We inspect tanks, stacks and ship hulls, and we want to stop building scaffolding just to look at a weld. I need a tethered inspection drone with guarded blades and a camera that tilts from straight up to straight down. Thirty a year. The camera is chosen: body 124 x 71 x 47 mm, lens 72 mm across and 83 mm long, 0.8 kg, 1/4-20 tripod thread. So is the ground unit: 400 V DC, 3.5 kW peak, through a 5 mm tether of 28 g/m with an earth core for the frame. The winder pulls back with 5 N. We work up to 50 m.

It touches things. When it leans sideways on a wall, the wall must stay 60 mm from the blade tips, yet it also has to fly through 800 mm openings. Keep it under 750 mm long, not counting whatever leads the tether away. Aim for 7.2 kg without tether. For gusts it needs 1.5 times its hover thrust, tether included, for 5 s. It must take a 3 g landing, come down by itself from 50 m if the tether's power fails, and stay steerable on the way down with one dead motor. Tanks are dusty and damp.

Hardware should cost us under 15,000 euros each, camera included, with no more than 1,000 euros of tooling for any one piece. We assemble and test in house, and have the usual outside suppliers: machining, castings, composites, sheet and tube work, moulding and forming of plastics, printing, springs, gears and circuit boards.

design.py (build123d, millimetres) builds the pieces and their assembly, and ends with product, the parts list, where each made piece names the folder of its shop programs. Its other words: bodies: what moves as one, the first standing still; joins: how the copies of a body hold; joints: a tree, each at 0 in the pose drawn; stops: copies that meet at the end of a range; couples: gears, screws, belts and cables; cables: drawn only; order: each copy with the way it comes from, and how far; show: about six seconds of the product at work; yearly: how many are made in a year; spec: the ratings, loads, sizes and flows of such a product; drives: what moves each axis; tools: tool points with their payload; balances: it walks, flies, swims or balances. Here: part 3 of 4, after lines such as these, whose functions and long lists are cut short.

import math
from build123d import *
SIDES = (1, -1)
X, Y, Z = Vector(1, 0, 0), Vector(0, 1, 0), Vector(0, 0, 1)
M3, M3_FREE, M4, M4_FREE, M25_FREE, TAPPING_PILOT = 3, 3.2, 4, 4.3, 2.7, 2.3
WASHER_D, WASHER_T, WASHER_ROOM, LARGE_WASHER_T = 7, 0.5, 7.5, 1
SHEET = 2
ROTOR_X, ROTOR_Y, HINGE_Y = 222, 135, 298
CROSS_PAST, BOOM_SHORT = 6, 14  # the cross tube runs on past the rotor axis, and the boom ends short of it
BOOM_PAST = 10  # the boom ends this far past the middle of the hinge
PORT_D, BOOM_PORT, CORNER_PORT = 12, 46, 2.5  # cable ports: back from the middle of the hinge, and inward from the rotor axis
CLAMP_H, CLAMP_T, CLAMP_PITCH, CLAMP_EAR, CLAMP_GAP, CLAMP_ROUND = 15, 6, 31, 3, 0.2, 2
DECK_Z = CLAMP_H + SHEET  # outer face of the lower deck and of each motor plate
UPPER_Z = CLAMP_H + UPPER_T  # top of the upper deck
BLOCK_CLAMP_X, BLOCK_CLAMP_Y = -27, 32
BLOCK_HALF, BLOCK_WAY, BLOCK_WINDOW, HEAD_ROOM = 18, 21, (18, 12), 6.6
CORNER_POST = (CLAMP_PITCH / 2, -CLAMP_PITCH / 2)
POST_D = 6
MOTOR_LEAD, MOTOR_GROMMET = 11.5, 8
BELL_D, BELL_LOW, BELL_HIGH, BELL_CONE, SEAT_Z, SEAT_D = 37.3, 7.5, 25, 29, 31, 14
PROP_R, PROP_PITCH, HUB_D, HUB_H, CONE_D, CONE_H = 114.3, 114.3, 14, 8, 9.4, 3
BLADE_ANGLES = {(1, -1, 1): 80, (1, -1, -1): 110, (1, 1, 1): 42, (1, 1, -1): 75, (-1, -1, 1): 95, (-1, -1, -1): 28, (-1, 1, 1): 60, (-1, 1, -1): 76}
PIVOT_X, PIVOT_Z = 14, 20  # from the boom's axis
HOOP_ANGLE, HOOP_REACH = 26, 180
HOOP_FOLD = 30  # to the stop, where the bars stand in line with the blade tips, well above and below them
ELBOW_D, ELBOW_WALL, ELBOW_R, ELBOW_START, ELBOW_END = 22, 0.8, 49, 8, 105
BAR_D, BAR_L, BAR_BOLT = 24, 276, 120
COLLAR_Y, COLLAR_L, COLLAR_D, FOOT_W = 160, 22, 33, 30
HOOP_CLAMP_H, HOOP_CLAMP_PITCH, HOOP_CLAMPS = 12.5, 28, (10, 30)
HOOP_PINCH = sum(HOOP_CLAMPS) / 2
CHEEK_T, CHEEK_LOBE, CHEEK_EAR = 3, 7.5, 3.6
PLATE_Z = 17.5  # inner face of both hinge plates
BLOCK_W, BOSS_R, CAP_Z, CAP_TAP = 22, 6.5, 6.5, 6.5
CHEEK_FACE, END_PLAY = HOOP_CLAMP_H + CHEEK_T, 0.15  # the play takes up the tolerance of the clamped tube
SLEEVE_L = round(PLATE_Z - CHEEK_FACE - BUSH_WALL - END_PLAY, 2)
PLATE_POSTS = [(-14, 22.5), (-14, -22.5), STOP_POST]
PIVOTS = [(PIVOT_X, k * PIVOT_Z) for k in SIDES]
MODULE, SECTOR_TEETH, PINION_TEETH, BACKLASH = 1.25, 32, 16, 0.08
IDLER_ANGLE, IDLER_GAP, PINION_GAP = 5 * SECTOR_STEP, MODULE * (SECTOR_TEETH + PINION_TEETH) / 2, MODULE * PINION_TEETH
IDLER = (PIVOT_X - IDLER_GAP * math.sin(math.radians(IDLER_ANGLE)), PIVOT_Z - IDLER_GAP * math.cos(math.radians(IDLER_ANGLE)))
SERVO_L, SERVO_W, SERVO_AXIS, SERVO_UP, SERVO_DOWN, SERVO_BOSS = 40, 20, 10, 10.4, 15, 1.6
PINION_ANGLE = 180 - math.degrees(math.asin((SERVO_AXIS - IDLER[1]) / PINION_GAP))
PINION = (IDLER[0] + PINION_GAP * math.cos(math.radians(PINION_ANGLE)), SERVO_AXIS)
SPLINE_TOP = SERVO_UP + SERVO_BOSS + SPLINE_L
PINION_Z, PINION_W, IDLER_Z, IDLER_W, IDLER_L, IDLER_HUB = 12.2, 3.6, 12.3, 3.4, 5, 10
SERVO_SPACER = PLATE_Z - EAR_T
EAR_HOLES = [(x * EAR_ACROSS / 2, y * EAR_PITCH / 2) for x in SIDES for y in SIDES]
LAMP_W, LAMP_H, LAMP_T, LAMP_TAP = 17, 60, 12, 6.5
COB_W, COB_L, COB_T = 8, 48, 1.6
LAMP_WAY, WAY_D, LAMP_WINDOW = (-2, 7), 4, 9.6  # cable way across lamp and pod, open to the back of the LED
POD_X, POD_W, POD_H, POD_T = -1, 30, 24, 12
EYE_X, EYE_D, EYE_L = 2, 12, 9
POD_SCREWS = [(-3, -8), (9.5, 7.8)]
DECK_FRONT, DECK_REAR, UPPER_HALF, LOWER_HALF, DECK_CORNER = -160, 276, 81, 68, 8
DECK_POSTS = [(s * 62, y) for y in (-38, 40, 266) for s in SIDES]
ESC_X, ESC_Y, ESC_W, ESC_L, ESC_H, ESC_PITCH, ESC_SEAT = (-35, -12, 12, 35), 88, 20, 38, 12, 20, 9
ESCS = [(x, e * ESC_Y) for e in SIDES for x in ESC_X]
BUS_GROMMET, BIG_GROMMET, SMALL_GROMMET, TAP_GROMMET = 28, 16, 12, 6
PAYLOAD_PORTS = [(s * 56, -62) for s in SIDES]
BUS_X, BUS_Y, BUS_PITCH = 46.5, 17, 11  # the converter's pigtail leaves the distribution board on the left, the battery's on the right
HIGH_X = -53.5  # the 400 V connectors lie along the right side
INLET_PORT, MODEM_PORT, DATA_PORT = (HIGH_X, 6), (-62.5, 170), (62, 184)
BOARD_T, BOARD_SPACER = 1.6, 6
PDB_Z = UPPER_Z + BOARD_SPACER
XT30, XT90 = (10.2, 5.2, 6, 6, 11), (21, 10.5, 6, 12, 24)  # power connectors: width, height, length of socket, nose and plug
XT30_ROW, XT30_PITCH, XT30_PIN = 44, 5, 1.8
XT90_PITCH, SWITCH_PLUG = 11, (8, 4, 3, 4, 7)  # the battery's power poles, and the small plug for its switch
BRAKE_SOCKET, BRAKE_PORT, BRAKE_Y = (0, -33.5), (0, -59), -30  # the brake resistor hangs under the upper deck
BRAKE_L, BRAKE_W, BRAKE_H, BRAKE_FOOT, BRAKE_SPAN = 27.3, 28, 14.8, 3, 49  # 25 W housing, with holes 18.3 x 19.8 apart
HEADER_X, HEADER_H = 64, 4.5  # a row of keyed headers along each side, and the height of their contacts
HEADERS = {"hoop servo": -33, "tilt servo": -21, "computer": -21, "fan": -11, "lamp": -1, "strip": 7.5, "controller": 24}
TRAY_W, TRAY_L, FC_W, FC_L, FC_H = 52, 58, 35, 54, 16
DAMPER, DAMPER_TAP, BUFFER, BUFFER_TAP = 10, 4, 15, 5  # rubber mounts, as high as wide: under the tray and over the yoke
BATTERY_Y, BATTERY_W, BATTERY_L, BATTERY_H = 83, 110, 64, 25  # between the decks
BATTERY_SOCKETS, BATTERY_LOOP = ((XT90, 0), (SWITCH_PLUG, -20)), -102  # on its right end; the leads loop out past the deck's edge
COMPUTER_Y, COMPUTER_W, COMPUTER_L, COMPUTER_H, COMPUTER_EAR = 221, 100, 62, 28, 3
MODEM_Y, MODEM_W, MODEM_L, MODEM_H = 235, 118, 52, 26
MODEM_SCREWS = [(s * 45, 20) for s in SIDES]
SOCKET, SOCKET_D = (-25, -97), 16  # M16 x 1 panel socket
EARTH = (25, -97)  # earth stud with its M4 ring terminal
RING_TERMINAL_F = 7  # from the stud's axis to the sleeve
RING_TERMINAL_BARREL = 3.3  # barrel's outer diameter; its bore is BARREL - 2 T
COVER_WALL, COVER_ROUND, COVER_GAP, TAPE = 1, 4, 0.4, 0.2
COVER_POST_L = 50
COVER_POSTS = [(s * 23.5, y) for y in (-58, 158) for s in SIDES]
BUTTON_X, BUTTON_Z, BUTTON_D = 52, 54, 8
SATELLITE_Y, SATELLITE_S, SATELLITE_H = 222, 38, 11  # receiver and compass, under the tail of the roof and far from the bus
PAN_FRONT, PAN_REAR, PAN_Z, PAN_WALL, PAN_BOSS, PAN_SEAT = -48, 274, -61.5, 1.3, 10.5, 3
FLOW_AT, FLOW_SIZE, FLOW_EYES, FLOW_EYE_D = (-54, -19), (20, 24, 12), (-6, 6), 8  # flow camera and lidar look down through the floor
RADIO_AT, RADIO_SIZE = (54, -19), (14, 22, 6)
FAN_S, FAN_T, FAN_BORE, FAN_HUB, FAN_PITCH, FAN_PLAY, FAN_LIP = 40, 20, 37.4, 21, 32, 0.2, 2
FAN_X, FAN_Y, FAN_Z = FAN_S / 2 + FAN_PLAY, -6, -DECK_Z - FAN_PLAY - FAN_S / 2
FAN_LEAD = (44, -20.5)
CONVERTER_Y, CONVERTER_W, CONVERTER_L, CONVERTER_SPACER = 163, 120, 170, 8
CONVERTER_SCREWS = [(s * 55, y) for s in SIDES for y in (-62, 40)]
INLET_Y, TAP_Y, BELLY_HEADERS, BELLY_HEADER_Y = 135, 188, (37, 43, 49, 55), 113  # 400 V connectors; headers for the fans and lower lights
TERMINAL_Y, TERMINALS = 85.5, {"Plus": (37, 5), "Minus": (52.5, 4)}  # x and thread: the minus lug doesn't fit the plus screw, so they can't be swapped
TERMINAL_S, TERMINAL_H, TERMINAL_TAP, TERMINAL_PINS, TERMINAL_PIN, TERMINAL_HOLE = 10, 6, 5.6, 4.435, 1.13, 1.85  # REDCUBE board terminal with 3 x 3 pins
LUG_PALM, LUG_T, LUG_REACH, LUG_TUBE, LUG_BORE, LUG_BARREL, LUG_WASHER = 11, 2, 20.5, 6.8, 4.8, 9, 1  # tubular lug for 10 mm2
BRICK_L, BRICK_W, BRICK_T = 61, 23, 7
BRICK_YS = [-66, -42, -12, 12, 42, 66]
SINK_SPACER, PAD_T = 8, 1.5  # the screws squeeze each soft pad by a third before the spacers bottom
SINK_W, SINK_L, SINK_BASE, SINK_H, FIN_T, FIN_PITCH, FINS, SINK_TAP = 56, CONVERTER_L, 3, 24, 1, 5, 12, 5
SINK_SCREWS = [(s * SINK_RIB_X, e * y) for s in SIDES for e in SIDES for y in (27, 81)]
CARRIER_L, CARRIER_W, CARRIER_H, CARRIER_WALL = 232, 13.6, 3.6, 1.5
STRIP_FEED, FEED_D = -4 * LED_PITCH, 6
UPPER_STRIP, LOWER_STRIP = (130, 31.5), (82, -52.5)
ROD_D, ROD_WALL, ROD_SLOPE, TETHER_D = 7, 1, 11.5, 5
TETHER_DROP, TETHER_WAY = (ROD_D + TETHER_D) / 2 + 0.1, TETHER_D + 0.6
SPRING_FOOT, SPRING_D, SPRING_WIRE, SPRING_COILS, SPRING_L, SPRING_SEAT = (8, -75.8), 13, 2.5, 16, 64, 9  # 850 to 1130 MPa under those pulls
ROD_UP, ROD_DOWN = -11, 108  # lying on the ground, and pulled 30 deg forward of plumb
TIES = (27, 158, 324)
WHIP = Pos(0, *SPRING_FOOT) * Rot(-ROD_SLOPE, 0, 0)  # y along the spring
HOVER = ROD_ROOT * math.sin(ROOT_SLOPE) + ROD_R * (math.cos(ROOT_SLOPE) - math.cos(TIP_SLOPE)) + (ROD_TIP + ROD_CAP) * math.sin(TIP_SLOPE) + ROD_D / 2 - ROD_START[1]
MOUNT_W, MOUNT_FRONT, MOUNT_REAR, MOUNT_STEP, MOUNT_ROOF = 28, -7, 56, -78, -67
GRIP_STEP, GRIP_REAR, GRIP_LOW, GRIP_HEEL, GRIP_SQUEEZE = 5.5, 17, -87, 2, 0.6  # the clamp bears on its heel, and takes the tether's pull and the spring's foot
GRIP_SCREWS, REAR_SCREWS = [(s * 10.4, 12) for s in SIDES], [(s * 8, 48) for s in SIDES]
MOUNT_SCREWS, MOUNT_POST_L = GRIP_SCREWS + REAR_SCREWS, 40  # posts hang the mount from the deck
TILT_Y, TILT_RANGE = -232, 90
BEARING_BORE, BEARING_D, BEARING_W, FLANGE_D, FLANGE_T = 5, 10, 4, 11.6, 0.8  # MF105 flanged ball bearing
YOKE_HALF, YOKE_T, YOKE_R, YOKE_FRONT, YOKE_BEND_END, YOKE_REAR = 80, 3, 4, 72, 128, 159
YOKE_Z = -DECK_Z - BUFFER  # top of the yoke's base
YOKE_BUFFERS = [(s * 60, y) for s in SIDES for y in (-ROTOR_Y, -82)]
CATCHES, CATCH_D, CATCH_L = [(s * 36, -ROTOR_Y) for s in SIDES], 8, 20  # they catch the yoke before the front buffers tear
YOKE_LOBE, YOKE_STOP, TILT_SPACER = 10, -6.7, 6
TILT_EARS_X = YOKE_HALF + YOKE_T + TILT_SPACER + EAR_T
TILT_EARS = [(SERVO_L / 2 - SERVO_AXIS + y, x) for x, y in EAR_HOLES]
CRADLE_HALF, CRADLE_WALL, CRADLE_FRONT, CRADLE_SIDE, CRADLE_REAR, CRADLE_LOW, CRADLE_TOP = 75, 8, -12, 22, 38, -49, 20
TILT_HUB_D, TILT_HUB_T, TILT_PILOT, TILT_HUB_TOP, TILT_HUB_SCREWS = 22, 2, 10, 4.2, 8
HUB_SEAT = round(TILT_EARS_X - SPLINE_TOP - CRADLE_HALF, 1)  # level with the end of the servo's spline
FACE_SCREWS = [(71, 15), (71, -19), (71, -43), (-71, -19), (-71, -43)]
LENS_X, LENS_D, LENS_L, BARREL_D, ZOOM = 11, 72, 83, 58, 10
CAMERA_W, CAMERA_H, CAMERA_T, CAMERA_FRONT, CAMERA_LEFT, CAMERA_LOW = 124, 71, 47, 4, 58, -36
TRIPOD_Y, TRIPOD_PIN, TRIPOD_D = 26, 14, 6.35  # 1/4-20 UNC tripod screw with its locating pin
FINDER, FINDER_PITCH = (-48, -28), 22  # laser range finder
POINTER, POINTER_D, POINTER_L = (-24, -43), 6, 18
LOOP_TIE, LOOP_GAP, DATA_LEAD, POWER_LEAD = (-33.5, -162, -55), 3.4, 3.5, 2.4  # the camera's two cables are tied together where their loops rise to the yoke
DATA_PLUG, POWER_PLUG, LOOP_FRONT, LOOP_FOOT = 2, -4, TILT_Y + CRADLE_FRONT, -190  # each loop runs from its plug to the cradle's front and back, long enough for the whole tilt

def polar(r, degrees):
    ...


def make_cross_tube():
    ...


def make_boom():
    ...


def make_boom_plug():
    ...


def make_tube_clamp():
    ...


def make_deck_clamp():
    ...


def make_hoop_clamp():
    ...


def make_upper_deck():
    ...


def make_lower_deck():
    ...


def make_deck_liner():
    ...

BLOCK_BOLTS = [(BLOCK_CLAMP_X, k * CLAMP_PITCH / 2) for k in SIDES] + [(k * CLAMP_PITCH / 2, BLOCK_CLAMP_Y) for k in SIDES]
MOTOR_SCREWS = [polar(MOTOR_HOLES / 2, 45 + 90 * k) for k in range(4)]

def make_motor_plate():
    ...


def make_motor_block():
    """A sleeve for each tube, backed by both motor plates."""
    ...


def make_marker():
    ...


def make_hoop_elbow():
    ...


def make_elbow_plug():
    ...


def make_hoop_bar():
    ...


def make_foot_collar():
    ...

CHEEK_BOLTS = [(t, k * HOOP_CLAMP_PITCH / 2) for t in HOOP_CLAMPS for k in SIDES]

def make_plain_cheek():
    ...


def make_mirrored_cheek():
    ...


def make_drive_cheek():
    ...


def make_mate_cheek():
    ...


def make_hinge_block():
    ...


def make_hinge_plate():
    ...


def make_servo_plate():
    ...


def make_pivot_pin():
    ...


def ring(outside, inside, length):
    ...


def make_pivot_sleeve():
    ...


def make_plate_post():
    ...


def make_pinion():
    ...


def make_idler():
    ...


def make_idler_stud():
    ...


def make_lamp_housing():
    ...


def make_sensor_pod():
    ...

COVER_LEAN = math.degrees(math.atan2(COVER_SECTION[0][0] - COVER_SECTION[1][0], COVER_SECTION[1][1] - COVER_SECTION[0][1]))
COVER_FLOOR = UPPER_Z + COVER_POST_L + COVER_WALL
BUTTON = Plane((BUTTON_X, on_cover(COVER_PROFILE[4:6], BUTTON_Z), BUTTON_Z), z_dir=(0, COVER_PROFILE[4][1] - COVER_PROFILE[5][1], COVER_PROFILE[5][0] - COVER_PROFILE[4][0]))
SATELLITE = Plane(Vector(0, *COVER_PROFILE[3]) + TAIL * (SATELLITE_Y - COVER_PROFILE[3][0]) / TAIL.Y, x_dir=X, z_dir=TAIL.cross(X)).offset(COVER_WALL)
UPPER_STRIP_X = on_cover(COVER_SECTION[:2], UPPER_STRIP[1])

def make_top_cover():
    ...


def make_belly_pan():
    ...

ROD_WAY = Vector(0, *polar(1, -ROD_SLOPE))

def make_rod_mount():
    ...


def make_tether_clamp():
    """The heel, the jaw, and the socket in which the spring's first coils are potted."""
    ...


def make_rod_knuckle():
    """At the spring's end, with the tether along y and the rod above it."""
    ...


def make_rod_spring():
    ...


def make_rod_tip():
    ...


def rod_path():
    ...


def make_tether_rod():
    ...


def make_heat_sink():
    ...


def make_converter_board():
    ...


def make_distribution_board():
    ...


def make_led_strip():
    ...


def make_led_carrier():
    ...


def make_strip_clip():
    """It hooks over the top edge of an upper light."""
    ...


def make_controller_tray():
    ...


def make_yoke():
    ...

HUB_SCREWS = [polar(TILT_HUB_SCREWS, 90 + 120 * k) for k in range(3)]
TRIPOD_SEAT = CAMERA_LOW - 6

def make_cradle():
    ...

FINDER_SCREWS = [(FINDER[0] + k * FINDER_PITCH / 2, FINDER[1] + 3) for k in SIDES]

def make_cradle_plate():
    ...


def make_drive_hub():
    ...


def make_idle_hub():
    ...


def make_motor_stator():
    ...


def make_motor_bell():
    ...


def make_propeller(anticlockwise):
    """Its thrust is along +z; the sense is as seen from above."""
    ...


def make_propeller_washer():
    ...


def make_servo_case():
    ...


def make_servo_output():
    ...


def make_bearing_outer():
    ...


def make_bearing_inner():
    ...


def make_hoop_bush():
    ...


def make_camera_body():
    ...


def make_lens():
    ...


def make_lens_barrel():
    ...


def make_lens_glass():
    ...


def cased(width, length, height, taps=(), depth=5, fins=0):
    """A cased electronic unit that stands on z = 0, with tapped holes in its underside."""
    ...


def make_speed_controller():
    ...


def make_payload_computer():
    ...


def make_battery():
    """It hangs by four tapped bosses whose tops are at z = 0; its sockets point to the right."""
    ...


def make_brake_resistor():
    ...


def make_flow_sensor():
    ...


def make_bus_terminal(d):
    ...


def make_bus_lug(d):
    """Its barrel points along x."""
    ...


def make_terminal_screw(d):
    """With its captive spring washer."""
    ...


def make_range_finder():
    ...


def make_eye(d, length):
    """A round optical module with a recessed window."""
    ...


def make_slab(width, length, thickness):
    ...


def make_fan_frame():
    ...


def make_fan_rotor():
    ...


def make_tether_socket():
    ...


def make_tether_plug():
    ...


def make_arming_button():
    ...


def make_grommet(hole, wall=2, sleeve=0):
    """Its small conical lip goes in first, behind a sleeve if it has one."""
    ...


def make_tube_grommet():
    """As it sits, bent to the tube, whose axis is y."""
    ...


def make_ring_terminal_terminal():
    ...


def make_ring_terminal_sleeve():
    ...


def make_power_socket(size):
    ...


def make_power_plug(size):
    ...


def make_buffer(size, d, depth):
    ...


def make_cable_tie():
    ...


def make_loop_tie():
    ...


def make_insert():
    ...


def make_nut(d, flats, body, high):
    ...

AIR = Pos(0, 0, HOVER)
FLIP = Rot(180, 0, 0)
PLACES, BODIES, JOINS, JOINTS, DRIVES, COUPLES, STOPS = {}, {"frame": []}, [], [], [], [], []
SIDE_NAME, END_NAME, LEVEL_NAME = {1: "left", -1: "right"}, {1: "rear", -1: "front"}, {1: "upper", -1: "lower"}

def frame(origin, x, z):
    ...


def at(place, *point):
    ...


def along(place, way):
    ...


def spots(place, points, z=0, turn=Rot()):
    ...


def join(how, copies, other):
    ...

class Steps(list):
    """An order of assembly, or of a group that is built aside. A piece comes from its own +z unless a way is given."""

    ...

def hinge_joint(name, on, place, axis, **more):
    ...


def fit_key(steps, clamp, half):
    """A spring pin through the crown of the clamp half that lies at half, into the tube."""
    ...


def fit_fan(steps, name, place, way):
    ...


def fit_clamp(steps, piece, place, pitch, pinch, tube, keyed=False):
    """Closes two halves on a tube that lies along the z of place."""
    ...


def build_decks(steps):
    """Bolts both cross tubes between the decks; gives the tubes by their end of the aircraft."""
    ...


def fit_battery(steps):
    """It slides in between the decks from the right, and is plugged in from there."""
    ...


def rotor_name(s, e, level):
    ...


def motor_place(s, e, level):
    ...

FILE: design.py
def build_motor_block(steps, s, e, cross_tube):
    """Joins a boom to a cross tube and fits a coaxial pair of motors; gives the boom."""
    corner = AIR * Pos(s * ROTOR_X, e * ROTOR_Y)
    flat = corner * frame((0, 0, 0), s * X, s * e * Z)
    core, = steps.put("Motor block", flat, way=s * X)
    join("snap", steps.put("Tube grommet", corner * frame((-s * CORNER_PORT, 0, 0), Z, e * Y), travel=40), cross_tube)
    boom, = steps.put("Boom", flat * Pos(0, BOOM_SHORT), way=e * Y)
    join("glue", [cross_tube, boom], core)
    join("glue", steps.put("Boom plug", hinge_place(s, e) * Pos(0, 0, BOOM_PAST), travel=20), boom)
    join("snap", steps.put("Tube grommet", AIR * frame((s * ROTOR_X, e * (HINGE_Y - BOOM_PORT), 0), Z, -s * X), travel=20), boom)
    seats = ((cross_tube, corner * frame((s * BLOCK_CLAMP_X, 0, 0), Y, X), 1), (boom, corner * frame((0, e * BLOCK_CLAMP_Y, 0), -X, Y), s * e))
    for level in SIDES:
        for tube, seat, keyed in seats:
            half = seat * Rot(0, 0, 90 - 90 * level)
            clamp, = steps.put("Tube clamp", half, way=level * Z)
            join("clamp", [clamp], tube)
            if level == keyed:
                fit_key(steps, clamp, half)
    post = corner * Pos(s * CORNER_POST[0], e * CORNER_POST[1])
    steps.put("Corner post", post * Pos(0, 0, -CLAMP_H))
    for level in SIDES:
        name, place, group = rotor_name(s, e, level), motor_place(s, e, level), Steps()
        plate, = group.put("Motor plate", Pos(0, 0, level * (DECK_Z - SHEET / 2)) * flat)
        join("snap", group.put("Motor grommet", place * Pos(MOTOR_LEAD, 0, -SHEET / 2), travel=20), plate)
        motor = group.unit([("Motor stator", place, None), ("Motor bell", place, name)], level * Z)
        group.put("Screw M3x6", *spots(place, MOTOR_SCREWS, -SHEET, FLIP))
        steps.fit(name, group, level * Z, 60)
        hinge_joint(name, "frame", place, s * e * level * Z)
        DRIVES.append({"joint": name, "by": motor, "rated": 0.35, "peak": 0.45, "speed": 106800})
    bolts = [(s * x, e * y) for x, y in BLOCK_BOLTS]
    steps.put("Cap screw M3x40", *spots(corner, bolts, DECK_Z))
    steps.put("Lock nut M3", *spots(corner, bolts, -DECK_Z, FLIP))
    for end in (post, post * FLIP):  # the post is tapped: a key passes the bell, where a nut's socket would not
        steps.put("Screw M3x8", end * Pos(0, 0, DECK_Z))
    if e < 0:
        face = corner * frame((-s * (BLOCK_HALF + 4), e * (BLOCK_CLAMP_Y - 4.5), 0), e * Y, -s * X)
        join("glue", steps.put("Red marker", face, travel=30), core)
    return boom


def hinge_place(s, e):
    return AIR * frame((s * ROTOR_X, e * HINGE_Y, 0), s * X, e * Y)


def hoop_name(s, level):
    return f"{SIDE_NAME[s]} {LEVEL_NAME[level]} hoop"


def hoop_place(s, level):
    """On the pivot line, with x along the legs and y aft."""
    x, z = polar(1, level * HOOP_ANGLE)
    legs = Vector(s * x, 0, z)
    return AIR * frame((s * (ROTOR_X + PIVOT_X), 0, level * PIVOT_Z), legs, legs.cross(Y))


CHEEKS = {(1, 1): "Drive cheek", (1, -1): "Mate cheek", (-1, -1): "Plain cheek", (-1, 1): "Mirrored cheek"}  # by side of the block, and by pivot


def build_hinge(steps, s, e, boom):
    """A hinge block with its pins, cheeks and inner plate, clamped on a boom; gives the geared cheeks by level, and the block."""
    place, group, geared = hinge_place(s, e), Steps(), {}
    part, = group.put("Hinge block", place)
    join("glue", group.put("Pivot pin", *spots(place, PIVOTS)), part)
    for k in SIDES:
        level = -k * s * e
        body, pivot = hoop_name(s, level), place * Pos(PIVOT_X, k * PIVOT_Z)
        for w in SIDES:
            outward, side = pivot * Rot(90 - 90 * w, 0, 0), Steps(body)
            name, = side.put(CHEEKS[w, k], outward * Pos(0, 0, HOOP_CLAMP_H + CHEEK_T / 2) * Rot(0, 0, w * k * HOOP_ANGLE))
            join("press", side.put("Hoop bush", outward * Pos(0, 0, CHEEK_FACE), travel=20), name)
            group.fit(f"cheek {name}", side, w * e * Y, 30)
            group.put("Pivot sleeve", outward * Pos(0, 0, PLATE_Z - SLEEVE_L), travel=20)
            if w > 0:
                geared[level] = name
    group.put("Hinge plate", place * Pos(0, 0, -PLATE_Z - SHEET / 2), way=-e * Y)
    *_, stop = group.put("Plate post", *spots(place, PLATE_POSTS))
    group.put("Screw M3x8", *spots(place, PIVOTS + PLATE_POSTS, -PLATE_Z - SHEET, FLIP))
    steps.fit(f"{END_NAME[e]} {SIDE_NAME[s]} hinge", group, e * Y, 70)
    halves = [place * Pos(0, 0, k * CAP_Z) * Rot(0, 0, 90) for k in SIDES]
    caps = steps.put("Tube clamp", *halves, way=-s * X)
    fit_key(steps, caps[1], halves[1])
    steps.put("Screw M3x20", *[place * Pos(-CLAMP_H, y * CLAMP_PITCH / 2, z * CAP_Z) * Rot(0, -90, 0) for y in SIDES for z in SIDES])
    join("clamp", caps + [part], boom)
    if e < 0:
        STOPS.extend({"joint": hoop_name(s, level), "at": 0, "between": [geared[level], stop]} for level in SIDES)
    return geared, part


def build_hoop(steps, s, level, front_block):
    name, place = hoop_name(s, level), hoop_place(s, level)
    group, middle = Steps(name), place * Pos(HOOP_REACH, 0)
    bar, = group.put("Hoop bar", middle)
    for e in SIDES:
        leg, end = Steps(name), place * Pos(0, e * HINGE_Y)
        elbow, = leg.put("Hoop elbow", end * Rot(90 + 90 * e, 0, 0))
        for mouth_place in (end * frame((ELBOW_START, 0, 0), Z, -X), middle * frame((0, e * ELBOW_END, 0), Z, -e * Y)):
            join("glue", leg.put("Elbow plug", mouth_place, travel=30), elbow)
        if level < 0:
            join("glue", leg.put("Foot collar", frame(at(middle, 0, e * COLLAR_Y, 0), s * X, -s * Y), way=-e * Y, travel=80), elbow)
        halves = fit_clamp(leg, "Hoop clamp", end * frame((0, 0, 0), Z, X), HOOP_CLAMP_PITCH, HOOP_PINCH, elbow)
        group.fit(f"{END_NAME[e]} leg of {name}", leg, e * Y, 60)
        join("glue", [elbow], bar)
        if e < 0:
            STOPS.append({"joint": name, "at": HOOP_FOLD, "between": [halves[0], front_block]})
    for side in (middle, middle * FLIP):
        group.put("Tapping screw 2.9", *spots(side, [(0, e * BAR_BOLT) for e in SIDES], BAR_D / 2))
    steps.fit(name, group, along(place, X), 80)
    for e in SIDES:
        steps.put("Cap screw M3x40", *[place * frame((t, e * (HINGE_Y + CHEEK_FACE), n), X, e * Y) for t, n in CHEEK_BOLTS], body=name)
        steps.put("Lock nut M3", *[place * frame((t, e * (HINGE_Y - CHEEK_FACE), n), X, -e * Y) for t, n in CHEEK_BOLTS], body=name, travel=20)
    hinge_joint(name, "frame", place * Pos(0, -HINGE_Y), -s * level * Y, range=[0, HOOP_FOLD])


def servo_plate_group(s, geared):
    """The front plate of a hinge with its servo, gears, lamp and pod. The left servo turns the upper sector, the right one the lower."""
    place, steps, side = hinge_place(s, -1), Steps(), SIDE_NAME[s]
    front, back, idler, servo, driven = place * Pos(0, 0, PLATE_Z + SHEET), place * Pos(0, 0, PLATE_Z), f"{side} idler", f"{side} hoop servo", hoop_name(s, s)
    steps.put("Servo plate", place * Pos(0, 0, PLATE_Z + SHEET / 2))
    mesh = 90 - IDLER_ANGLE + 180 / PINION_TEETH
    wheel, = steps.put("Idler", place * Pos(*IDLER, IDLER_Z) * Rot(0, 0, mesh), way=Y, body=idler)
    steps.put("Idler stud", back * Pos(IDLER), way=Y)
    steps.put("Screw M3x8", front * Pos(IDLER))
    pod_group = Steps()
    pod, = pod_group.put("Sensor pod", front)
    join("press", pod_group.put("Insert M2.5", *spots(front, POD_SCREWS, turn=FLIP)), pod)  # melted in
    join("glue", pod_group.put("Pilot camera" if s > 0 else "Distance sensor", front * Pos(EYE_X, 0, POD_T - EYE_L)), pod)
    steps.fit(f"{side} sensor", pod_group, -Y, 40)
    steps.put("Screw M2.5x6", *spots(back, POD_SCREWS, turn=FLIP))
    axis, drive = place * Pos(PINION), Steps()
    spun = axis * Rot(0, 0, 2 * PINION_ANGLE + 180 + 180 / PINION_TEETH - mesh)
    units = drive.unit([("Servo case", axis * Rot(0, 0, 90), None), ("Servo output", spun, servo)], Y)
    pinion, = drive.put("Pinion", spun * Pos(0, 0, PINION_Z), body=servo)
    drive.put("Washer M3", spun * Pos(0, 0, SPLINE_TOP), body=servo)
    drive.put("Screw M3x6", spun * Pos(0, 0, SPLINE_TOP + WASHER_T), body=servo)
    middle = Pos(PINION[0], 0)
    steps.put("Spacer 15", *spots(back * middle, EAR_HOLES, turn=FLIP))
    steps.fit(servo, drive, Y, 40)
    housing, = steps.put("Lamp housing", front * middle)
    join("glue", steps.put("Lamp LED", front * middle * Pos(0, 0, LAMP_T - COB_T)), housing)
    steps.put("Screw M3x25", *spots(place * middle, EAR_HOLES, turn=FLIP))
    turning = along(place, Z)
    hinge_joint(idler, "frame", place * Pos(*IDLER, IDLER_Z), turning)
    hinge_joint(servo, "frame", axis * Pos(0, 0, PINION_Z), turning)
    COUPLES.extend([{"follows": hoop_name(s, -s), "drive": driven, "ratio": 1, "between": [geared[-s], geared[s]]},
                    {"follows": idler, "drive": driven, "ratio": -SECTOR_TEETH / PINION_TEETH, "between": [wheel, geared[s]]},
                    {"follows": servo, "drive": idler, "ratio": -1, "between": [pinion, wheel]}])
    DRIVES.append({"joint": driven, "by": units, "rated": 2, "peak": 5.5, "speed": 60})
    return steps


def build_side(steps, s, cross_tubes):
    hinges = {e: build_hinge(steps, s, e, build_motor_block(steps, s, e, cross_tubes[e])) for e in SIDES}
    geared, front_block = hinges[-1]
    for level in SIDES:
        build_hoop(steps, s, level, front_block)
    steps.put("Hinge plate", hinge_place(s, 1) * Pos(0, 0, PLATE_Z + SHEET / 2))
    steps.fit(f"{SIDE_NAME[s]} servo plate", servo_plate_group(s, geared), -Y, 70)
    for e in SIDES:
        steps.put("Screw M3x8", *spots(hinge_place(s, e), PIVOTS + PLATE_POSTS, PLATE_Z + SHEET))


CONVERTER = AIR * Pos(0, CONVERTER_Y, -DECK_Z - CONVERTER_SPACER) * Rot(0, 180, 0)


def on_terminal(pole, z):
    """So far from the converter board's face, with x forward."""
    return CONVERTER * Pos(-TERMINALS[pole][0], TERMINAL_Y - CONVERTER_Y, BOARD_T + z) * Rot(0, 0, -90)


def converter_group():
    """The converter board, face down, with its six modules above the heat sink."""
    steps = Steps()
    board, = steps.put("Converter board", CONVERTER)
    join("solder", steps.put("Converter module", *spots(CONVERTER, [(0, y) for y in BRICK_YS], BOARD_T)), board)
    for pole in TERMINALS:
        join("solder", steps.put(f"{pole} terminal", on_terminal(pole, 0), travel=30), board)
    steps.put("Spacer 8", *spots(CONVERTER, SINK_SCREWS, BOARD_T))
    sink, seat = Steps(), BOARD_T + SINK_SPACER
    fins, = sink.put("Heat sink", CONVERTER * Pos(0, 0, seat))
    join("glue", sink.put("Thermal pad", *spots(CONVERTER, [(0, y) for y in BRICK_YS], seat, FLIP), travel=20), fins)  # self-adhesive
    steps.fit("heat sink", sink, -Z, 60)
    steps.put("Screw M3x14", *spots(CONVERTER, SINK_SCREWS, turn=FLIP))
    return steps


def strip_place(s, x, y, z, lean=0):
    out, up = polar(1, lean)
    return AIR * frame((s * x, y, z), Y, (s * out, 0, up))


def fit_strip(steps, place, wall):
    carrier, = steps.put("LED carrier", place)
    join("glue", [wall] + steps.put("LED strip", place * Pos(0, 0, CARRIER_WALL)), carrier)  # double-sided tape
    return carrier


def on_rod(length):
    """On the tether rod, with z along it and y up."""
    path = rod_path()
    return AIR * frame(path @ (length / path.length), -X, path % (length / path.length))


def build_rod(steps):
    """The whip stays on the tether's end, and comes off with the clamp's two screws."""
    steps.put("Rod mount", AIR, way=-Z)
    steps.put("Washer M3", *spots(AIR, REAR_SCREWS, MOUNT_ROOF, FLIP))
    steps.put("Screw M3x16", *spots(AIR, REAR_SCREWS, MOUNT_ROOF - WASHER_T, FLIP))
    whip = Steps("rod")
    clamp, = whip.put("Tether clamp", AIR, body="frame")
    spring, = whip.put("Rod spring", AIR * WHIP * Rot(-90, 0, 0), travel=30, body="frame")
    knuckle, = whip.put("Rod knuckle", AIR * WHIP * Pos(0, SPRING_L), way=ROD_WAY, travel=30)
    rod, = whip.put("Tether rod", AIR, way=ROD_WAY)
    join("glue", [clamp, knuckle], spring)
    join("glue", [knuckle] + whip.put("Rod tip", on_rod(rod_path().length), travel=20), rod)
    for length in TIES:
        join("tie", whip.tie("Cable tie", on_rod(length)), rod)
    steps.fit("whip", whip, -Z, 40)
    steps.put("Washer M3", *spots(AIR, GRIP_SCREWS, GRIP_LOW, FLIP))
    steps.put("Screw M3x35", *spots(AIR, GRIP_SCREWS, GRIP_LOW - WASHER_T, FLIP))
    # The spring bends to either side as it does about this axis
    hinge_joint("rod", "frame", AIR * WHIP * Pos(0, SPRING_L / 2), -X, range=[ROD_UP, ROD_DOWN], flexes=spring, holds_by="load", lifted=True)


def belly_group():
    steps = Steps()
    pan, = steps.put("Belly pan", AIR)
    for s in SIDES:
        fit_fan(steps, f"{SIDE_NAME[s]} fan", AIR * Pos(s * FAN_X, FAN_Y, FAN_Z) * Rot(90, 0, 0), Z)
        fit_strip(steps, strip_place(s, LOWER_HALF, *LOWER_STRIP), pan)
    for piece, place in (("Flow sensor", FLOW_AT), ("Radio receiver", RADIO_AT)):
        join("glue", steps.put(piece, AIR * Pos(*place, PAN_Z + PAN_WALL)), pan)  # double-sided tape
    return steps


def cover_group():
    steps = Steps()
    cover, = steps.put("Top cover", AIR)
    for s in SIDES:
        place = strip_place(s, UPPER_STRIP_X + TAPE, *UPPER_STRIP, COVER_LEAN)
        carrier = fit_strip(steps, place, cover)
        join("glue", steps.put("Strip clip", place * Pos(STRIP_FEED, 0) * Rot(0, 0, 90 - 90 * s), travel=20), carrier)
    join("glue", steps.put("Satellite receiver", AIR * Location(SATELLITE), way=-Z, travel=70), cover)  # double-sided tape
    steps.put("Arming button", AIR * Location(BUTTON))
    steps.put("Button nut", AIR * Location(BUTTON) * Pos(0, 0, -COVER_WALL) * FLIP, travel=20)
    return steps


TILT = AIR * Pos(0, TILT_Y)
LENS = TILT * Pos(LENS_X, CAMERA_FRONT) * Rot(90, 0, 0)


def across(s, x):
    """On the tilt axis, with z outward to side s and x aft."""
    return TILT * frame((s * x, 0, 0), Y, s * X)


def cradle_group():
    steps, face = Steps("tilt"), TILT * Pos(0, CRADLE_FRONT - SHEET) * Rot(90, 0, 0)
    cradle, = steps.put("Cradle", TILT)
    for s, piece in ((1, "Idle hub"), (-1, "Drive hub")):
        steps.put(piece, across(s, CRADLE_HALF) * Rot(0, 0, 90 - 90 * s))
        steps.put("Tapping screw 2.2", *spots(across(s, CRADLE_HALF) * Rot(0, 0, 90 - 90 * s), HUB_SCREWS, TILT_HUB_T))
    plate = Steps("tilt")
    plate.put("Cradle plate", face * Pos(0, 0, -SHEET / 2))
    plate.put("Range finder", face * Pos(FINDER))
    plate.put("Screw M3x6", *spots(face, FINDER_SCREWS, -SHEET, FLIP))
    steps.fit("cradle plate", plate, -Y, 40)
    steps.put("Tapping screw 2.9", *spots(face, FACE_SCREWS))
    join("glue", steps.put("Laser pointer", face * Pos(*POINTER, 4 - POINTER_L)), cradle)
    return steps


def gimbal_group():
    steps, outside = Steps(), YOKE_HALF + YOKE_T
    yoke, = steps.put("Yoke", TILT)
    seat = across(1, YOKE_HALF - FLANGE_T)
    outer, _ = steps.unit([("Bearing outer ring", seat, None), ("Bearing inner ring", seat, "tilt")], -X, 20)
    join("press", [outer], yoke)  # a light press, with retaining compound
    steps.put("Screw M3x16", *spots(across(-1, YOKE_HALF), TILT_EARS, turn=FLIP))
    steps.fit("cradle", cradle_group(), Z, 100)
    steps.put("Shoulder screw", seat * Pos(0, 0, BEARING_W), body="tilt")
    steps.put("Spacer 6", *spots(across(-1, outside), TILT_EARS))
    ears = across(-1, TILT_EARS_X)
    servo = steps.unit([("Servo case", ears * Rot(0, 180, 0), None), ("Servo output", ears * Rot(0, 180, 0), "tilt")], -X)
    steps.put("Lock nut M3", *spots(ears, TILT_EARS))
    steps.put("Washer M3", across(-1, CRADLE_HALF + HUB_SEAT) * FLIP, body="tilt")
    steps.put("Screw M3x6", across(-1, CRADLE_HALF + HUB_SEAT - WASHER_T) * FLIP, body="tilt")
    lens, barrel = steps.unit([("Camera body", TILT, "tilt"), ("Lens", LENS, "tilt"), ("Lens barrel", LENS, "zoom"), ("Lens glass", LENS, "zoom")], Z, 100)[1:3]
    steps.put("Tripod screw", TILT * Pos(LENS_X, TRIPOD_Y, TRIPOD_SEAT) * FLIP, body="tilt")
    hinge_joint("tilt", "frame", TILT, -X, range=[-TILT_RANGE, TILT_RANGE])
    JOINTS.append({"name": "zoom", "type": "slide", "on": "tilt", "moves": "zoom", "at": at(LENS, 0, 0, LENS_L / 2), "axis": list(-Y), "range": [0, ZOOM]})
    DRIVES.extend([{"joint": "tilt", "by": servo, "rated": 1, "peak": 3, "speed": 60}, {"joint": "zoom", "by": [lens, barrel], "rated": 3, "peak": 6, "speed": 5}])
    STOPS.extend({"joint": "zoom", "at": end, "between": [barrel, lens]} for end in (0, ZOOM))
    return steps


def build_aircraft():
    steps = Steps()
    cross_tubes = build_decks(steps)
    for s in SIDES:
        build_side(steps, s, cross_tubes)
    steps.fit("converter", converter_group(), -Z, 60)
    steps.put("Screw M3x5", *spots(CONVERTER, CONVERTER_SCREWS, BOARD_T))
    for pole in TERMINALS:
        steps.put(f"{pole} lug", on_terminal(pole, TERMINAL_H), travel=20)
        steps.put(f"{pole} screw", on_terminal(pole, TERMINAL_H + LUG_T), travel=30)
    steps.fit("belly", belly_group(), -Z, 120)
    steps.put("Screw M3x12", *spots(AIR, DECK_POSTS, -DECK_Z - PAN_SEAT, FLIP), travel=80)
    build_rod(steps)
    steps.fit("gimbal", gimbal_group(), -Z, 120)
    steps.put("Screw M4x6", *spots(AIR, YOKE_BUFFERS, YOKE_Z - YOKE_T, FLIP))
    steps.put("Large washer M4", *spots(AIR, CATCHES, -DECK_Z - CATCH_L, FLIP))
    steps.put("Screw M4x10", *spots(AIR, CATCHES, -DECK_Z - CATCH_L - LARGE_WASHER_T, FLIP))
    steps.tie("Loop tie", AIR * Pos(LOOP_TIE) * Rot(90, 0, 0))
    fit_battery(steps)
    steps.fit("cover", cover_group(), Z, 100)
    steps.put("Screw M3x8", *spots(AIR, COVER_POSTS, COVER_FLOOR))
    steps.put("Tether plug", AIR * Pos(*SOCKET, -DECK_Z), way=-Z)
    for (s, e, level), angle in BLADE_ANGLES.items():
        name, motor = rotor_name(s, e, level), motor_place(s, e, level)
        steps.put("Propeller CCW" if s * e * level > 0 else "Propeller CW", Pos(at(motor, 0, 0, SEAT_Z + HUB_H / 2)) * Rot(0, 0, angle), way=level * Z, travel=25, body=name)
        steps.put("Propeller washer", motor * Pos(0, 0, SEAT_Z + HUB_H), travel=25, body=name)
        steps.put("Propeller nut", motor * Pos(0, 0, SEAT_Z + HUB_H + CONE_H), travel=25, body=name)
    return steps


# Not drawn: the plugs on the boards' headers and 400 V connectors, the motors' 3.5 mm bullet plugs at their controllers, the in-line plugs
# of servo and lamp at each front hinge, and the ties that hold the leads to posts and yoke. Each plug passes the grommets on its way

CABLES, CABLE_BEND, LOOP_BEND = [], 3.2, 5
PAIR, TRIPLE, SIGNAL = ("#5c1414", "black"), ("#5c1414", "black", "dark grey"), ("white", "black")
PHASES = ("black",) * 3
LEAD_Z, HEADER_Z = UPPER_Z + ESC_H / 2, PDB_Z + BOARD_T + HEADER_H
CONVERTER_TOP = -DECK_Z - CONVERTER_SPACER
CONVERTER_FACE = CONVERTER_TOP - BOARD_T
CONTROLLER_Z, HIGH_Z, LOW_Z, OVER_DUCT = 46, -53, -46, -33.5
COMPUTER_FRONT, MODEM_FRONT, ESC_END = COMPUTER_Y - COMPUTER_L / 2, MODEM_Y - MODEM_L / 2, ESC_Y - ESC_L / 2


def cable(d, cores, *corners, tilting=0, looped=0, on_rod_from=None):
    """Straight runs with corners rounded to CABLE_BEND core diameters, or LOOP_BEND in a loop that flexes.
    So many of the first corners ride on the tilting cradle or lie in the loop, and the last ride on the rod.
    cores: the colour of a sheath, or of each loose core in a bundle of diameter d."""
    colours = [cores] if isinstance(cores, str) else cores
    core = round(d / (1 + 1 / math.sin(math.pi / len(colours))), 1) if len(colours) > 1 else d
    bodies = ["tilt" if k < tilting else "rod" if k >= (on_rod_from or len(corners)) else "frame" for k in range(len(corners))]
    points = [Vector(corner) for corner in corners]
    ways = [(b - a).normalized() for a, b in zip(points, points[1:])]
    side = (ways[0].cross(X) if abs(ways[0].X) < 0.5 else ways[0].cross(Y)).normalized()
    marks = [(0, points[0], ways[0], side)]
    for k, (before, after) in enumerate(zip(ways, ways[1:]), 1):
        angle = before.get_angle(after)
        reach = ((LOOP_BEND if k < looped else CABLE_BEND) * core + (d - core) / 2) * math.tan(math.radians(angle) / 2)
        marks.append((k, points[k] - before * reach, before, side))
        side = side.rotate(Axis((0, 0, 0), before.cross(after)), angle) if angle > 0.01 else side
        marks.append((k, points[k] + after * reach, after, side))
    marks.append((len(ways), points[-1], ways[-1], side))
    marks = marks[:1] + [mark for last, mark in zip(marks, marks[1:]) if (mark[1] - last[1]).length > 0.6]
    for n, colour in enumerate(colours):
        u, v = polar((d - core) / 2, 360 * n / len(colours))
        through = [[bodies[k], at(AIR, *(point + side * u + way.cross(side) * v)), along(AIR, way)] for k, point, way, side in marks]
        CABLES.append({"d": core, "finish": f"{colour} rubber", "through": through})


def from_header(s, name, z):
    return [(s * HEADER_X, HEADERS[name], level) for level in (HEADER_Z, z)]

def wire_supply():
    on_ties = [tuple((AIR.inverse() * on_rod(length) * Pos(0, -TETHER_DROP)).position) for length in range(20, TIES[-1] + 20, 40)]
    in_spring, terminal = [tuple((WHIP * Pos(0, y)).position) for y in (0, SPRING_SEAT + 2, SPRING_L - SPRING_SEAT)], LARGE_WASHER_T + RING_TERMINAL_BARREL / 2 - CLAMP_H
    cable(TETHER_D, "#cfc8b4", (*SOCKET, -DECK_Z - 45), (*SOCKET, -96), (0, MOUNT_FRONT - 8, SPRING_FOOT[1]), *in_spring, *on_ties, (0, 417, -182), (0, 427, TETHER_D / 2 - HOVER), on_rod_from=5)
    cable(4, "orange", (*SOCKET, 12 - DECK_Z), (*SOCKET, 9), (*INLET_PORT, 9), (*INLET_PORT, HIGH_Z), (HIGH_X, INLET_Y, HIGH_Z), (HIGH_X, INLET_Y, CONVERTER_FACE - HEADER_H))
    cable(2.2, "green", *((x, EARTH[1], z) for x, z in ((EARTH[0] - RING_TERMINAL_F - 4, terminal), (-4, terminal), (-12, -7), (SOCKET[0] + 6.5, -7))))
    cable(3, "orange", (HIGH_X, TAP_Y, CONVERTER_FACE - HEADER_H), (HIGH_X, TAP_Y, HIGH_Z), (*MODEM_PORT, HIGH_Z), (*MODEM_PORT, -3), (HIGH_X, MODEM_FRONT - 12, -3), (HIGH_X, MODEM_FRONT, -3))
    lug, plug = CONVERTER_FACE - TERMINAL_H - LUG_TUBE / 2, PDB_Z + BOARD_T + XT30[2] + XT30[4]
    battery, switch = (-BATTERY_W / 2 - size[2] - size[4] for size, _ in BATTERY_SOCKETS)
    for k, colour, (pole, _) in zip((-1, 1), ("red", "black"), TERMINALS.values()):
        x, z = BUS_X + k * BUS_PITCH / 2, k * XT90_PITCH / 2
        cable(6.5, colour, (x, BUS_Y, PDB_Z), (x, BUS_Y, lug), (pole, TERMINAL_Y - LUG_REACH - 6, lug), (pole, TERMINAL_Y - LUG_REACH, lug))
        cable(5, colour, (-x, BUS_Y, PDB_Z), (-x, BUS_Y, z), (BATTERY_LOOP, BUS_Y, z), (BATTERY_LOOP, BATTERY_Y, z), (battery, BATTERY_Y, z))
        x, tag = k * 1.2, (k * BRAKE_SPAN / 2, BRAKE_Y, CLAMP_H - BRAKE_H / 2)
        cable(2.2, colour, (k * XT30_PITCH / 2, BRAKE_SOCKET[1], plug), (x, BRAKE_SOCKET[1], 52), (x, BRAKE_PORT[1], 52), (x, BRAKE_PORT[1], tag[2]), (tag[0], BRAKE_Y - 18, tag[2]), tag)
    y = BATTERY_Y + BATTERY_SOCKETS[1][1]
    cable(1.8, SIGNAL, (switch, y, 0), (-78, y, 0), (-78, 26.5, 0), (-BUS_X, 26.5, 0), (-BUS_X, 26.5, 20.3), (-HEADER_X - 9, 33, 20.3), (-HEADER_X - 9, 33, 40), (-40, 22, CONTROLLER_Z), (-FC_W / 2, 22, CONTROLLER_Z))


def wire_rotors():
    """The outer speed controllers drive the upper motors."""
    plug, arch, fall = PDB_Z + BOARD_T + XT30[2] + XT30[4], 52, XT30_ROW + 16.5
    for x, y in ESCS:
        s, e, level = math.copysign(1, x), math.copysign(1, y), 1 if abs(x) == max(ESC_X) else -1
        lane, port, motor = 2.8 * level, e * (ROTOR_Y - 1.6), (s * (ROTOR_X + MOTOR_LEAD), e * ROTOR_Y)
        cable(4.4, PAIR, (x, e * XT30_ROW, plug), (x, e * XT30_ROW, arch), (x, e * fall, arch), (x, e * fall, LEAD_Z), (x, e * ESC_END, LEAD_Z))
        cable(4.8, PHASES, (x, e * (ESC_END + ESC_L), LEAD_Z), (x, port, LEAD_Z), (x, port, lane), (*motor, lane), (*motor, level * (DECK_Z + BELL_LOW - 1.5)))
        aside = x + math.copysign(7, x * -level)
        cable(1.6, SIGNAL, (aside, e * ESC_END, 25), (aside, e * 64, 25), (aside, e * 52, 44), (x / 3, e * 34, 44), (x / 3, e * FC_L / 2, 44))


def wire_side(s):
    """Through the front cross tube and the boom to the hinge; and to the upper light."""
    port, boom, way_out = -2.6 - ROTOR_Y, s * ROTOR_X, BOOM_PORT - HINGE_Y
    servo, lamp = s * (ROTOR_X + PINION[0]), (-HINGE_Y - PLATE_Z - SHEET - LAMP_WAY[1], s * LAMP_WAY[0])

    def to_hinge(name, x, high, z):
        corner = s * (ROTOR_X - CORNER_PORT)
        return [*from_header(s, name, high), (s * 50, -108, high), (s * x, port, high), (s * x, port, z), (s * (x + 20), port - 3, z), (corner, port - 3, z), (corner, way_out, z)], z

    run, z = to_hinge("hoop servo", max(ESC_X) + 1.4, 40, 1.5)
    cable(2.4, TRIPLE, *run, (servo, way_out, z), (servo, SERVO_DOWN - HINGE_Y, z))
    run, z = to_hinge("lamp", max(ESC_X) - 1.4, 44, -1.5)
    # The lamp's cable way is potted with silicone round its leads
    led = (-HINGE_Y - PLATE_Z - SHEET - LAMP_T + COB_T, lamp[1])
    cable(2.4, TRIPLE, *run, (servo - s * 18, way_out, z), (servo - s * 18, *lamp), (servo - s * 4.5, *lamp), (servo - s * 1.4, *led))
    cable(2, TRIPLE, (servo + s * 1.4, *led), (servo + s * 4.5, *lamp), (boom + s * (EYE_X - EYE_D / 2), *lamp))
    feed = (UPPER_STRIP[0] + STRIP_FEED, UPPER_STRIP[1])
    cable(1.8, PAIR, *from_header(s, "strip", 38), (s * 69, 14, 38), (s * 69, *feed), (s * (UPPER_STRIP_X + CARRIER_WALL), *feed))


def wire_belly():
    """The leads for the right side cross over the duct."""
    right_strip, right_fan, left_fan, left_strip = ([(x, BELLY_HEADER_Y, z) for z in (CONVERTER_FACE - HEADER_H, LOW_Z)] + [(x, 70, LOW_Z)] for x in BELLY_HEADERS)
    feed, (x, z) = (LOWER_STRIP[0] + STRIP_FEED, LOWER_STRIP[1]), FAN_LEAD
    for run, y in ((right_strip, 40), (right_fan, 36)):
        run += [(34, y, LOW_Z), (34, y, OVER_DUCT), (-36, y, OVER_DUCT)]
    for s, run in ((-1, right_fan + [(-x, 20, LOW_Z)]), (1, left_fan + [(x, 20, LOW_Z)])):
        cable(1.8, PAIR, *run, (s * x, 6, LOW_Z), (s * x, 6, z), (s * x, FAN_Y - FAN_T / 2, z), (s * (FAN_X + FAN_S / 2), FAN_Y - FAN_T / 2, z))
    for s, run in ((-1, right_strip + [(-50, 28, LOW_Z), (-60, feed[0], LOW_Z)]), (1, left_strip + [(52, 40, LOW_Z), (60, feed[0], LOW_Z)])):
        cable(1.8, PAIR, *run, (s * 61, *feed), (s * (LOWER_HALF + CARRIER_WALL), *feed))


def wire_avionics():
    cable(3, "grey", *from_header(-1, "controller", CONTROLLER_Z), (-40, 12, CONTROLLER_Z), (-FC_W / 2, 12, CONTROLLER_Z))
    cable(2.4, TRIPLE, *from_header(1, "computer", 50), (54, 0, 50), (54, 150, 50), (40, 170, 35), (40, COMPUTER_FRONT, 35))
    cable(1.8, PAIR, *from_header(1, "fan", 34), (52, 0, 34), (52, 130, 34), (DATA_PORT[0], DATA_PORT[1] - 2.4, 34), (DATA_PORT[0], DATA_PORT[1] - 2.4, 5), (FAN_S / 2, DATA_PORT[1] - 2.4, 5))
    cable(2, "grey", (0, FC_L / 2, CONTROLLER_Z), (0, 60, CONTROLLER_Z), (0, 130, 38), (-30, 175, 38), (-30, COMPUTER_FRONT, 38))
    x, y = DATA_PORT[0], DATA_PORT[1] + 1.4
    cable(3, "grey", (x - 10, MODEM_FRONT, 0), (x - 10, MODEM_FRONT - 5, 0), (x, y, 0), (x, y, 32), (x, y + 22, 32), (COMPUTER_W / 2, y + 22, 32))
    cable(1.8, SIGNAL, *(tuple(BUTTON.origin - BUTTON.z_dir * depth) for depth in (12, 20)), (BUTTON_X - 4, 150, 60), (4, 70, 60), (4, 40, CONTROLLER_Z), (4, FC_L / 2, CONTROLLER_Z))
    aerial = (tuple(SATELLITE.from_local_coords((-4, SATELLITE_S / 2 + y, SATELLITE_H / 2))) for y in (0, 12))
    cable(2, "grey", *aerial, (-4, 70, 60), (-4, 40, CONTROLLER_Z), (-4, FC_L / 2, CONTROLLER_Z))
    for s, place, size in ((-1, FLOW_AT, FLOW_SIZE), (1, RADIO_AT, RADIO_SIZE)):
        port, high = (s * (PAYLOAD_PORTS[0][0] - 2.4), PAYLOAD_PORTS[0][1] + 2.4), CONTROLLER_Z + 2
        cable(2, "grey", (*place, PAN_Z + PAN_WALL + size[2]), (*place, 0), (*port, 0), (*port, high), (s * 40, -14, high), (s * FC_W / 2, -14, high))


def wire_gimbal():
    left, right = PAYLOAD_PORTS
    back, servo, under = TILT_Y + CAMERA_FRONT + CAMERA_T - 6, -YOKE_HALF - YOKE_T - TILT_SPACER - 12, YOKE_Z - 12
    cable(2.4, TRIPLE, (servo, TILT_Y + SERVO_L - SERVO_AXIS, 0), (servo, -185, 0), (-92, -165, under), (right[0], -110, under), (*right, under), (*right, 38), *from_header(-1, "tilt servo", 38)[::-1])
    loop = [(DATA_PLUG, back, CAMERA_LOW), (DATA_PLUG, back, -54), (DATA_PLUG, LOOP_FRONT, -54), (-36, LOOP_FRONT, -54), (-36, LOOP_FOOT, -58), Vector(LOOP_TIE) - X * LOOP_GAP / 2, (-30, -134, under - 2)]
    cable(DATA_LEAD, "black", *loop, (left[0], -100, under - 2), (*left, under - 2), (*left, 56), (left[0], 120, 56), (32, 165, 40), (32, COMPUTER_FRONT, 40), tilting=2, looped=len(loop))
    loop = [(POWER_PLUG, back, CAMERA_LOW), (POWER_PLUG, back, -58), (POWER_PLUG, LOOP_FRONT, -58), (-31, LOOP_FRONT, -58), (-31, LOOP_FOOT, -63), Vector(LOOP_TIE) + X * LOOP_GAP / 2, (-20, -134, under - 6)]
    x, y = left[0] - 3.4, left[1] - 1
    cable(POWER_LEAD, "black", *loop, (x, -104, under - 6), (x, y, under - 6), (x, y, 56), (x, 120, 56), (26, 165, 40), (26, COMPUTER_FRONT, 40), tilting=2, looped=len(loop))
    finder = (FINDER[0], TILT_Y + CRADLE_FRONT - SHEET - 7)
    # Range finder and pointer join the looped cables at their plug on the camera; they end on the camera here
    cable(1.8, TRIPLE, (*finder, FINDER[1] - 9), (*finder, -53), (FINDER[0], back, -53), (FINDER[0], back, CAMERA_LOW), tilting=4)
    cable(1.6, PAIR, (POINTER[0], TILT_Y, POINTER[1]), (POINTER[0], back, POINTER[1]), (POINTER[0], back, CAMERA_LOW), tilting=3)


ORDER = build_aircraft()
for wire in (wire_supply, wire_rotors, wire_belly, wire_avionics, wire_gimbal):
    wire()
for side in SIDES:
    wire_side(side)


def copies(piece, shape):
    return [shape.moved(place) for place in PLACES[piece]]


if __name__ == "__main__":
    assembly = Compound(children=[
        *copies("Cross tube", make_cross_tube()),  # Cross tube
        *copies("Boom", make_boom()),  # Boom
        *copies("Boom plug", make_boom_plug()),  # Boom plug
        *copies("Tube clamp", make_tube_clamp()),  # Tube clamp
        *copies("Deck clamp", make_deck_clamp()),  # Deck clamp
        *copies("Upper deck", make_upper_deck()),  # Upper deck
        *copies("Lower deck", make_lower_deck()),  # Lower deck
        *copies("Deck liner", make_deck_liner()),  # Deck liner
        *copies("Motor plate", make_motor_plate()),  # Motor plate
        *copies("Motor block", make_motor_block()),  # Motor block
        *copies("Red marker", make_marker()),  # Red marker
        *copies("Hoop elbow", make_hoop_elbow()),  # Hoop elbow
        *copies("Elbow plug", make_elbow_plug()),  # Elbow plug
        *copies("Hoop bar", make_hoop_bar()),  # Hoop bar
        *copies("Foot collar", make_foot_collar()),  # Foot collar
        *copies("Hoop clamp", make_hoop_clamp()),  # Hoop clamp
        *copies("Plain cheek", make_plain_cheek()),  # Plain cheek
        *copies("Mirrored cheek", make_mirrored_cheek()),  # Mirrored cheek
        *copies("Drive cheek", make_drive_cheek()),  # Drive cheek
        *copies("Mate cheek", make_mate_cheek()),  # Mate cheek
        *copies("Hinge block", make_hinge_block()),  # Hinge block
        *copies("Hinge plate", make_hinge_plate()),  # Hinge plate
        *copies("Servo plate", make_servo_plate()),  # Servo plate
        *copies("Pivot pin", make_pivot_pin()),  # Pivot pin
        *copies("Pivot sleeve", make_pivot_sleeve()),  # Pivot sleeve
        *copies("Plate post", make_plate_post()),  # Plate post
        *copies("Pinion", make_pinion()),  # Pinion
        *copies("Idler", make_idler()),  # Idler
        *copies("Idler stud", make_idler_stud()),  # Idler stud
        *copies("Lamp housing", make_lamp_housing()),  # Lamp housing
        *copies("Sensor pod", make_sensor_pod()),  # Sensor pod
        *copies("Top cover", make_top_cover()),  # Top cover
        *copies("Belly pan", make_belly_pan()),  # Belly pan
        *copies("Rod mount", make_rod_mount()),  # Rod mount
        *copies("Rod knuckle", make_rod_knuckle()),  # Rod knuckle
        *copies("Rod spring", make_rod_spring()),  # Rod spring
        *copies("Tether rod", make_tether_rod()),  # Tether rod
        *copies("Rod tip", make_rod_tip()),  # Rod tip
        *copies("Tether clamp", make_tether_clamp()),  # Tether clamp
        *copies("Heat sink", make_heat_sink()),  # Heat sink
        *copies("Converter board", make_converter_board()),  # Converter board
        *copies("Distribution board", make_distribution_board()),  # Distribution board
        *copies("LED strip", make_led_strip()),  # LED strip
        *copies("LED carrier", make_led_carrier()),  # LED carrier
        *copies("Strip clip", make_strip_clip()),  # Strip clip
        *copies("Controller tray", make_controller_tray()),  # Controller tray
        *copies("Yoke", make_yoke()),  # Yoke
        *copies("Cradle", make_cradle()),  # Cradle
        *copies("Cradle plate", make_cradle_plate()),  # Cradle plate
        *copies("Drive hub", make_drive_hub()),  # Drive hub
        *copies("Idle hub", make_idle_hub()),  # Idle hub
        *copies("Motor stator", make_motor_stator()),  # Motor stator
        *copies("Motor bell", make_motor_bell()),  # Motor bell
        *copies("Propeller CCW", make_propeller(True)),  # Propeller CCW
        *copies("Propeller CW", make_propeller(False)),  # Propeller CW
        *copies("Propeller washer", make_propeller_washer()),  # Propeller washer
        *copies("Servo case", make_servo_case()),  # Servo case
        *copies("Servo output", make_servo_output()),  # Servo output
        *copies("Bearing outer ring", make_bearing_outer()),  # Bearing outer ring
        *copies("Bearing inner ring", make_bearing_inner()),  # Bearing inner ring
        *copies("Hoop bush", make_hoop_bush()),  # Hoop bush
        *copies("Camera body", make_camera_body()),  # Camera body
        *copies("Lens", make_lens()),  # Lens
        *copies("Lens barrel", make_lens_barrel()),  # Lens barrel
        *copies("Lens glass", make_lens_glass()),  # Lens glass
        *copies("Range finder", make_range_finder()),  # Range finder
        *copies("Laser pointer", make_eye(POINTER_D, POINTER_L)),  # Laser pointer
        *copies("Distance sensor", make_eye(EYE_D, EYE_L + 0.5)),  # Distance sensor
        *copies("Pilot camera", make_eye(EYE_D, EYE_L + 2)),  # Pilot camera
        *copies("Lamp LED", make_slab(COB_W, COB_L, COB_T + 0.4)),  # Lamp LED
        *copies("Speed controller", make_speed_controller()),  # Speed controller
        *copies("Flight controller", cased(FC_W, FC_L, FC_H)),  # Flight controller
        *copies("Satellite receiver", cased(SATELLITE_S, SATELLITE_S, SATELLITE_H)),  # Satellite receiver
        *copies("Flow sensor", make_flow_sensor()),  # Flow sensor
        *copies("Radio receiver", cased(*RADIO_SIZE)),  # Radio receiver
        *copies("Brake resistor", make_brake_resistor()),  # Brake resistor
        *copies("Payload computer", make_payload_computer()),  # Payload computer
        *copies("Powerline modem", cased(MODEM_W, MODEM_L, MODEM_H, MODEM_SCREWS)),  # Powerline modem
        *copies("Converter module", make_slab(BRICK_L, BRICK_W, BRICK_T)),  # Converter module
        *copies("Thermal pad", make_slab(SINK_W - 1, BRICK_W - 1, PAD_T)),  # Thermal pad
        *copies("Battery", make_battery()),  # Battery
        *copies("Fan frame", make_fan_frame()),  # Fan frame
        *copies("Fan rotor", make_fan_rotor()),  # Fan rotor
        *copies("Tether socket", make_tether_socket()),  # Tether socket
        *copies("Socket nut", make_nut(SOCKET_D, 19, 3, 3)),  # Socket nut
        *copies("Tether plug", make_tether_plug()),  # Tether plug
        *copies("Power socket", make_power_socket(XT30)),  # Power socket
        *copies("Power plug", make_power_plug(XT30)),  # Power plug
        *copies("Plus terminal", make_bus_terminal(TERMINALS["Plus"][1])),  # Plus terminal
        *copies("Minus terminal", make_bus_terminal(TERMINALS["Minus"][1])),  # Minus terminal
        *copies("Plus lug", make_bus_lug(TERMINALS["Plus"][1])),  # Plus lug
        *copies("Minus lug", make_bus_lug(TERMINALS["Minus"][1])),  # Minus lug
        *copies("Plus screw", make_terminal_screw(TERMINALS["Plus"][1])),  # Plus screw
        *copies("Minus screw", make_terminal_screw(TERMINALS["Minus"][1])),  # Minus screw
        *copies("Battery plug", make_power_plug(XT90)),  # Battery plug
        *copies("Switch plug", make_power_plug(SWITCH_PLUG)),  # Switch plug
        *copies("Arming button", make_arming_button()),  # Arming button
        *copies("Button nut", make_nut(BUTTON_D, 11, 2, 2)),  # Button nut
        *copies("Ring terminal", make_ring_terminal_terminal()),  # Ring terminal
        *copies("Terminal sleeve", make_ring_terminal_sleeve()),  # Terminal sleeve
        *copies("Split grommet", make_grommet(BUS_GROMMET)),  # Split grommet
        *copies("Large grommet", make_grommet(BIG_GROMMET)),  # Large grommet
        *copies("Small grommet", make_grommet(SMALL_GROMMET)),  # Small grommet
        *copies("Tap grommet", make_grommet(TAP_GROMMET, 1)),  # Tap grommet
        *copies("Motor grommet", make_grommet(MOTOR_GROMMET, 1)),  # Motor grommet
        *copies("Sleeve grommet", make_grommet(PORT_D, 1, 4.5)),  # Sleeve grommet
        *copies("Tube grommet", make_tube_grommet()),  # Tube grommet
        *copies("Rubber buffer", make_buffer(BUFFER, M4, BUFFER_TAP)),  # Rubber buffer
        *copies("Tray damper", make_buffer(DAMPER, M3, DAMPER_TAP)),  # Tray damper
        *copies("Cable tie", make_cable_tie()),  # Cable tie
        *copies("Loop tie", make_loop_tie()),  # Loop tie
        *copies("Deck post", ring(POST_D, M3, 2 * CLAMP_H)),  # Deck post
        *copies("Cover post", ring(POST_D, M3, COVER_POST_L)),  # Cover post
        *copies("Corner post", ring(POST_D, M3, 2 * CLAMP_H)),  # Corner post
        *copies("Mount post", ring(POST_D, M3, MOUNT_POST_L)),  # Mount post
        *copies("Catch post", ring(CATCH_D, M4, CATCH_L)),  # Catch post
        *copies("Spacer 6 threaded", ring(POST_D, M3, BOARD_SPACER)),  # Spacer 6 threaded
        *copies("Spacer 6", ring(POST_D, M3_FREE, TILT_SPACER)),  # Spacer 6
        *copies("Spacer 8", ring(POST_D, M3_FREE, SINK_SPACER)),  # Spacer 8
        *copies("Spacer 8 threaded", ring(POST_D, M3, CONVERTER_SPACER)),  # Spacer 8 threaded
        *copies("Spacer 15", ring(POST_D, M3_FREE, SERVO_SPACER)),  # Spacer 15
        *copies("Insert M2.5", make_insert()),  # Insert M2.5
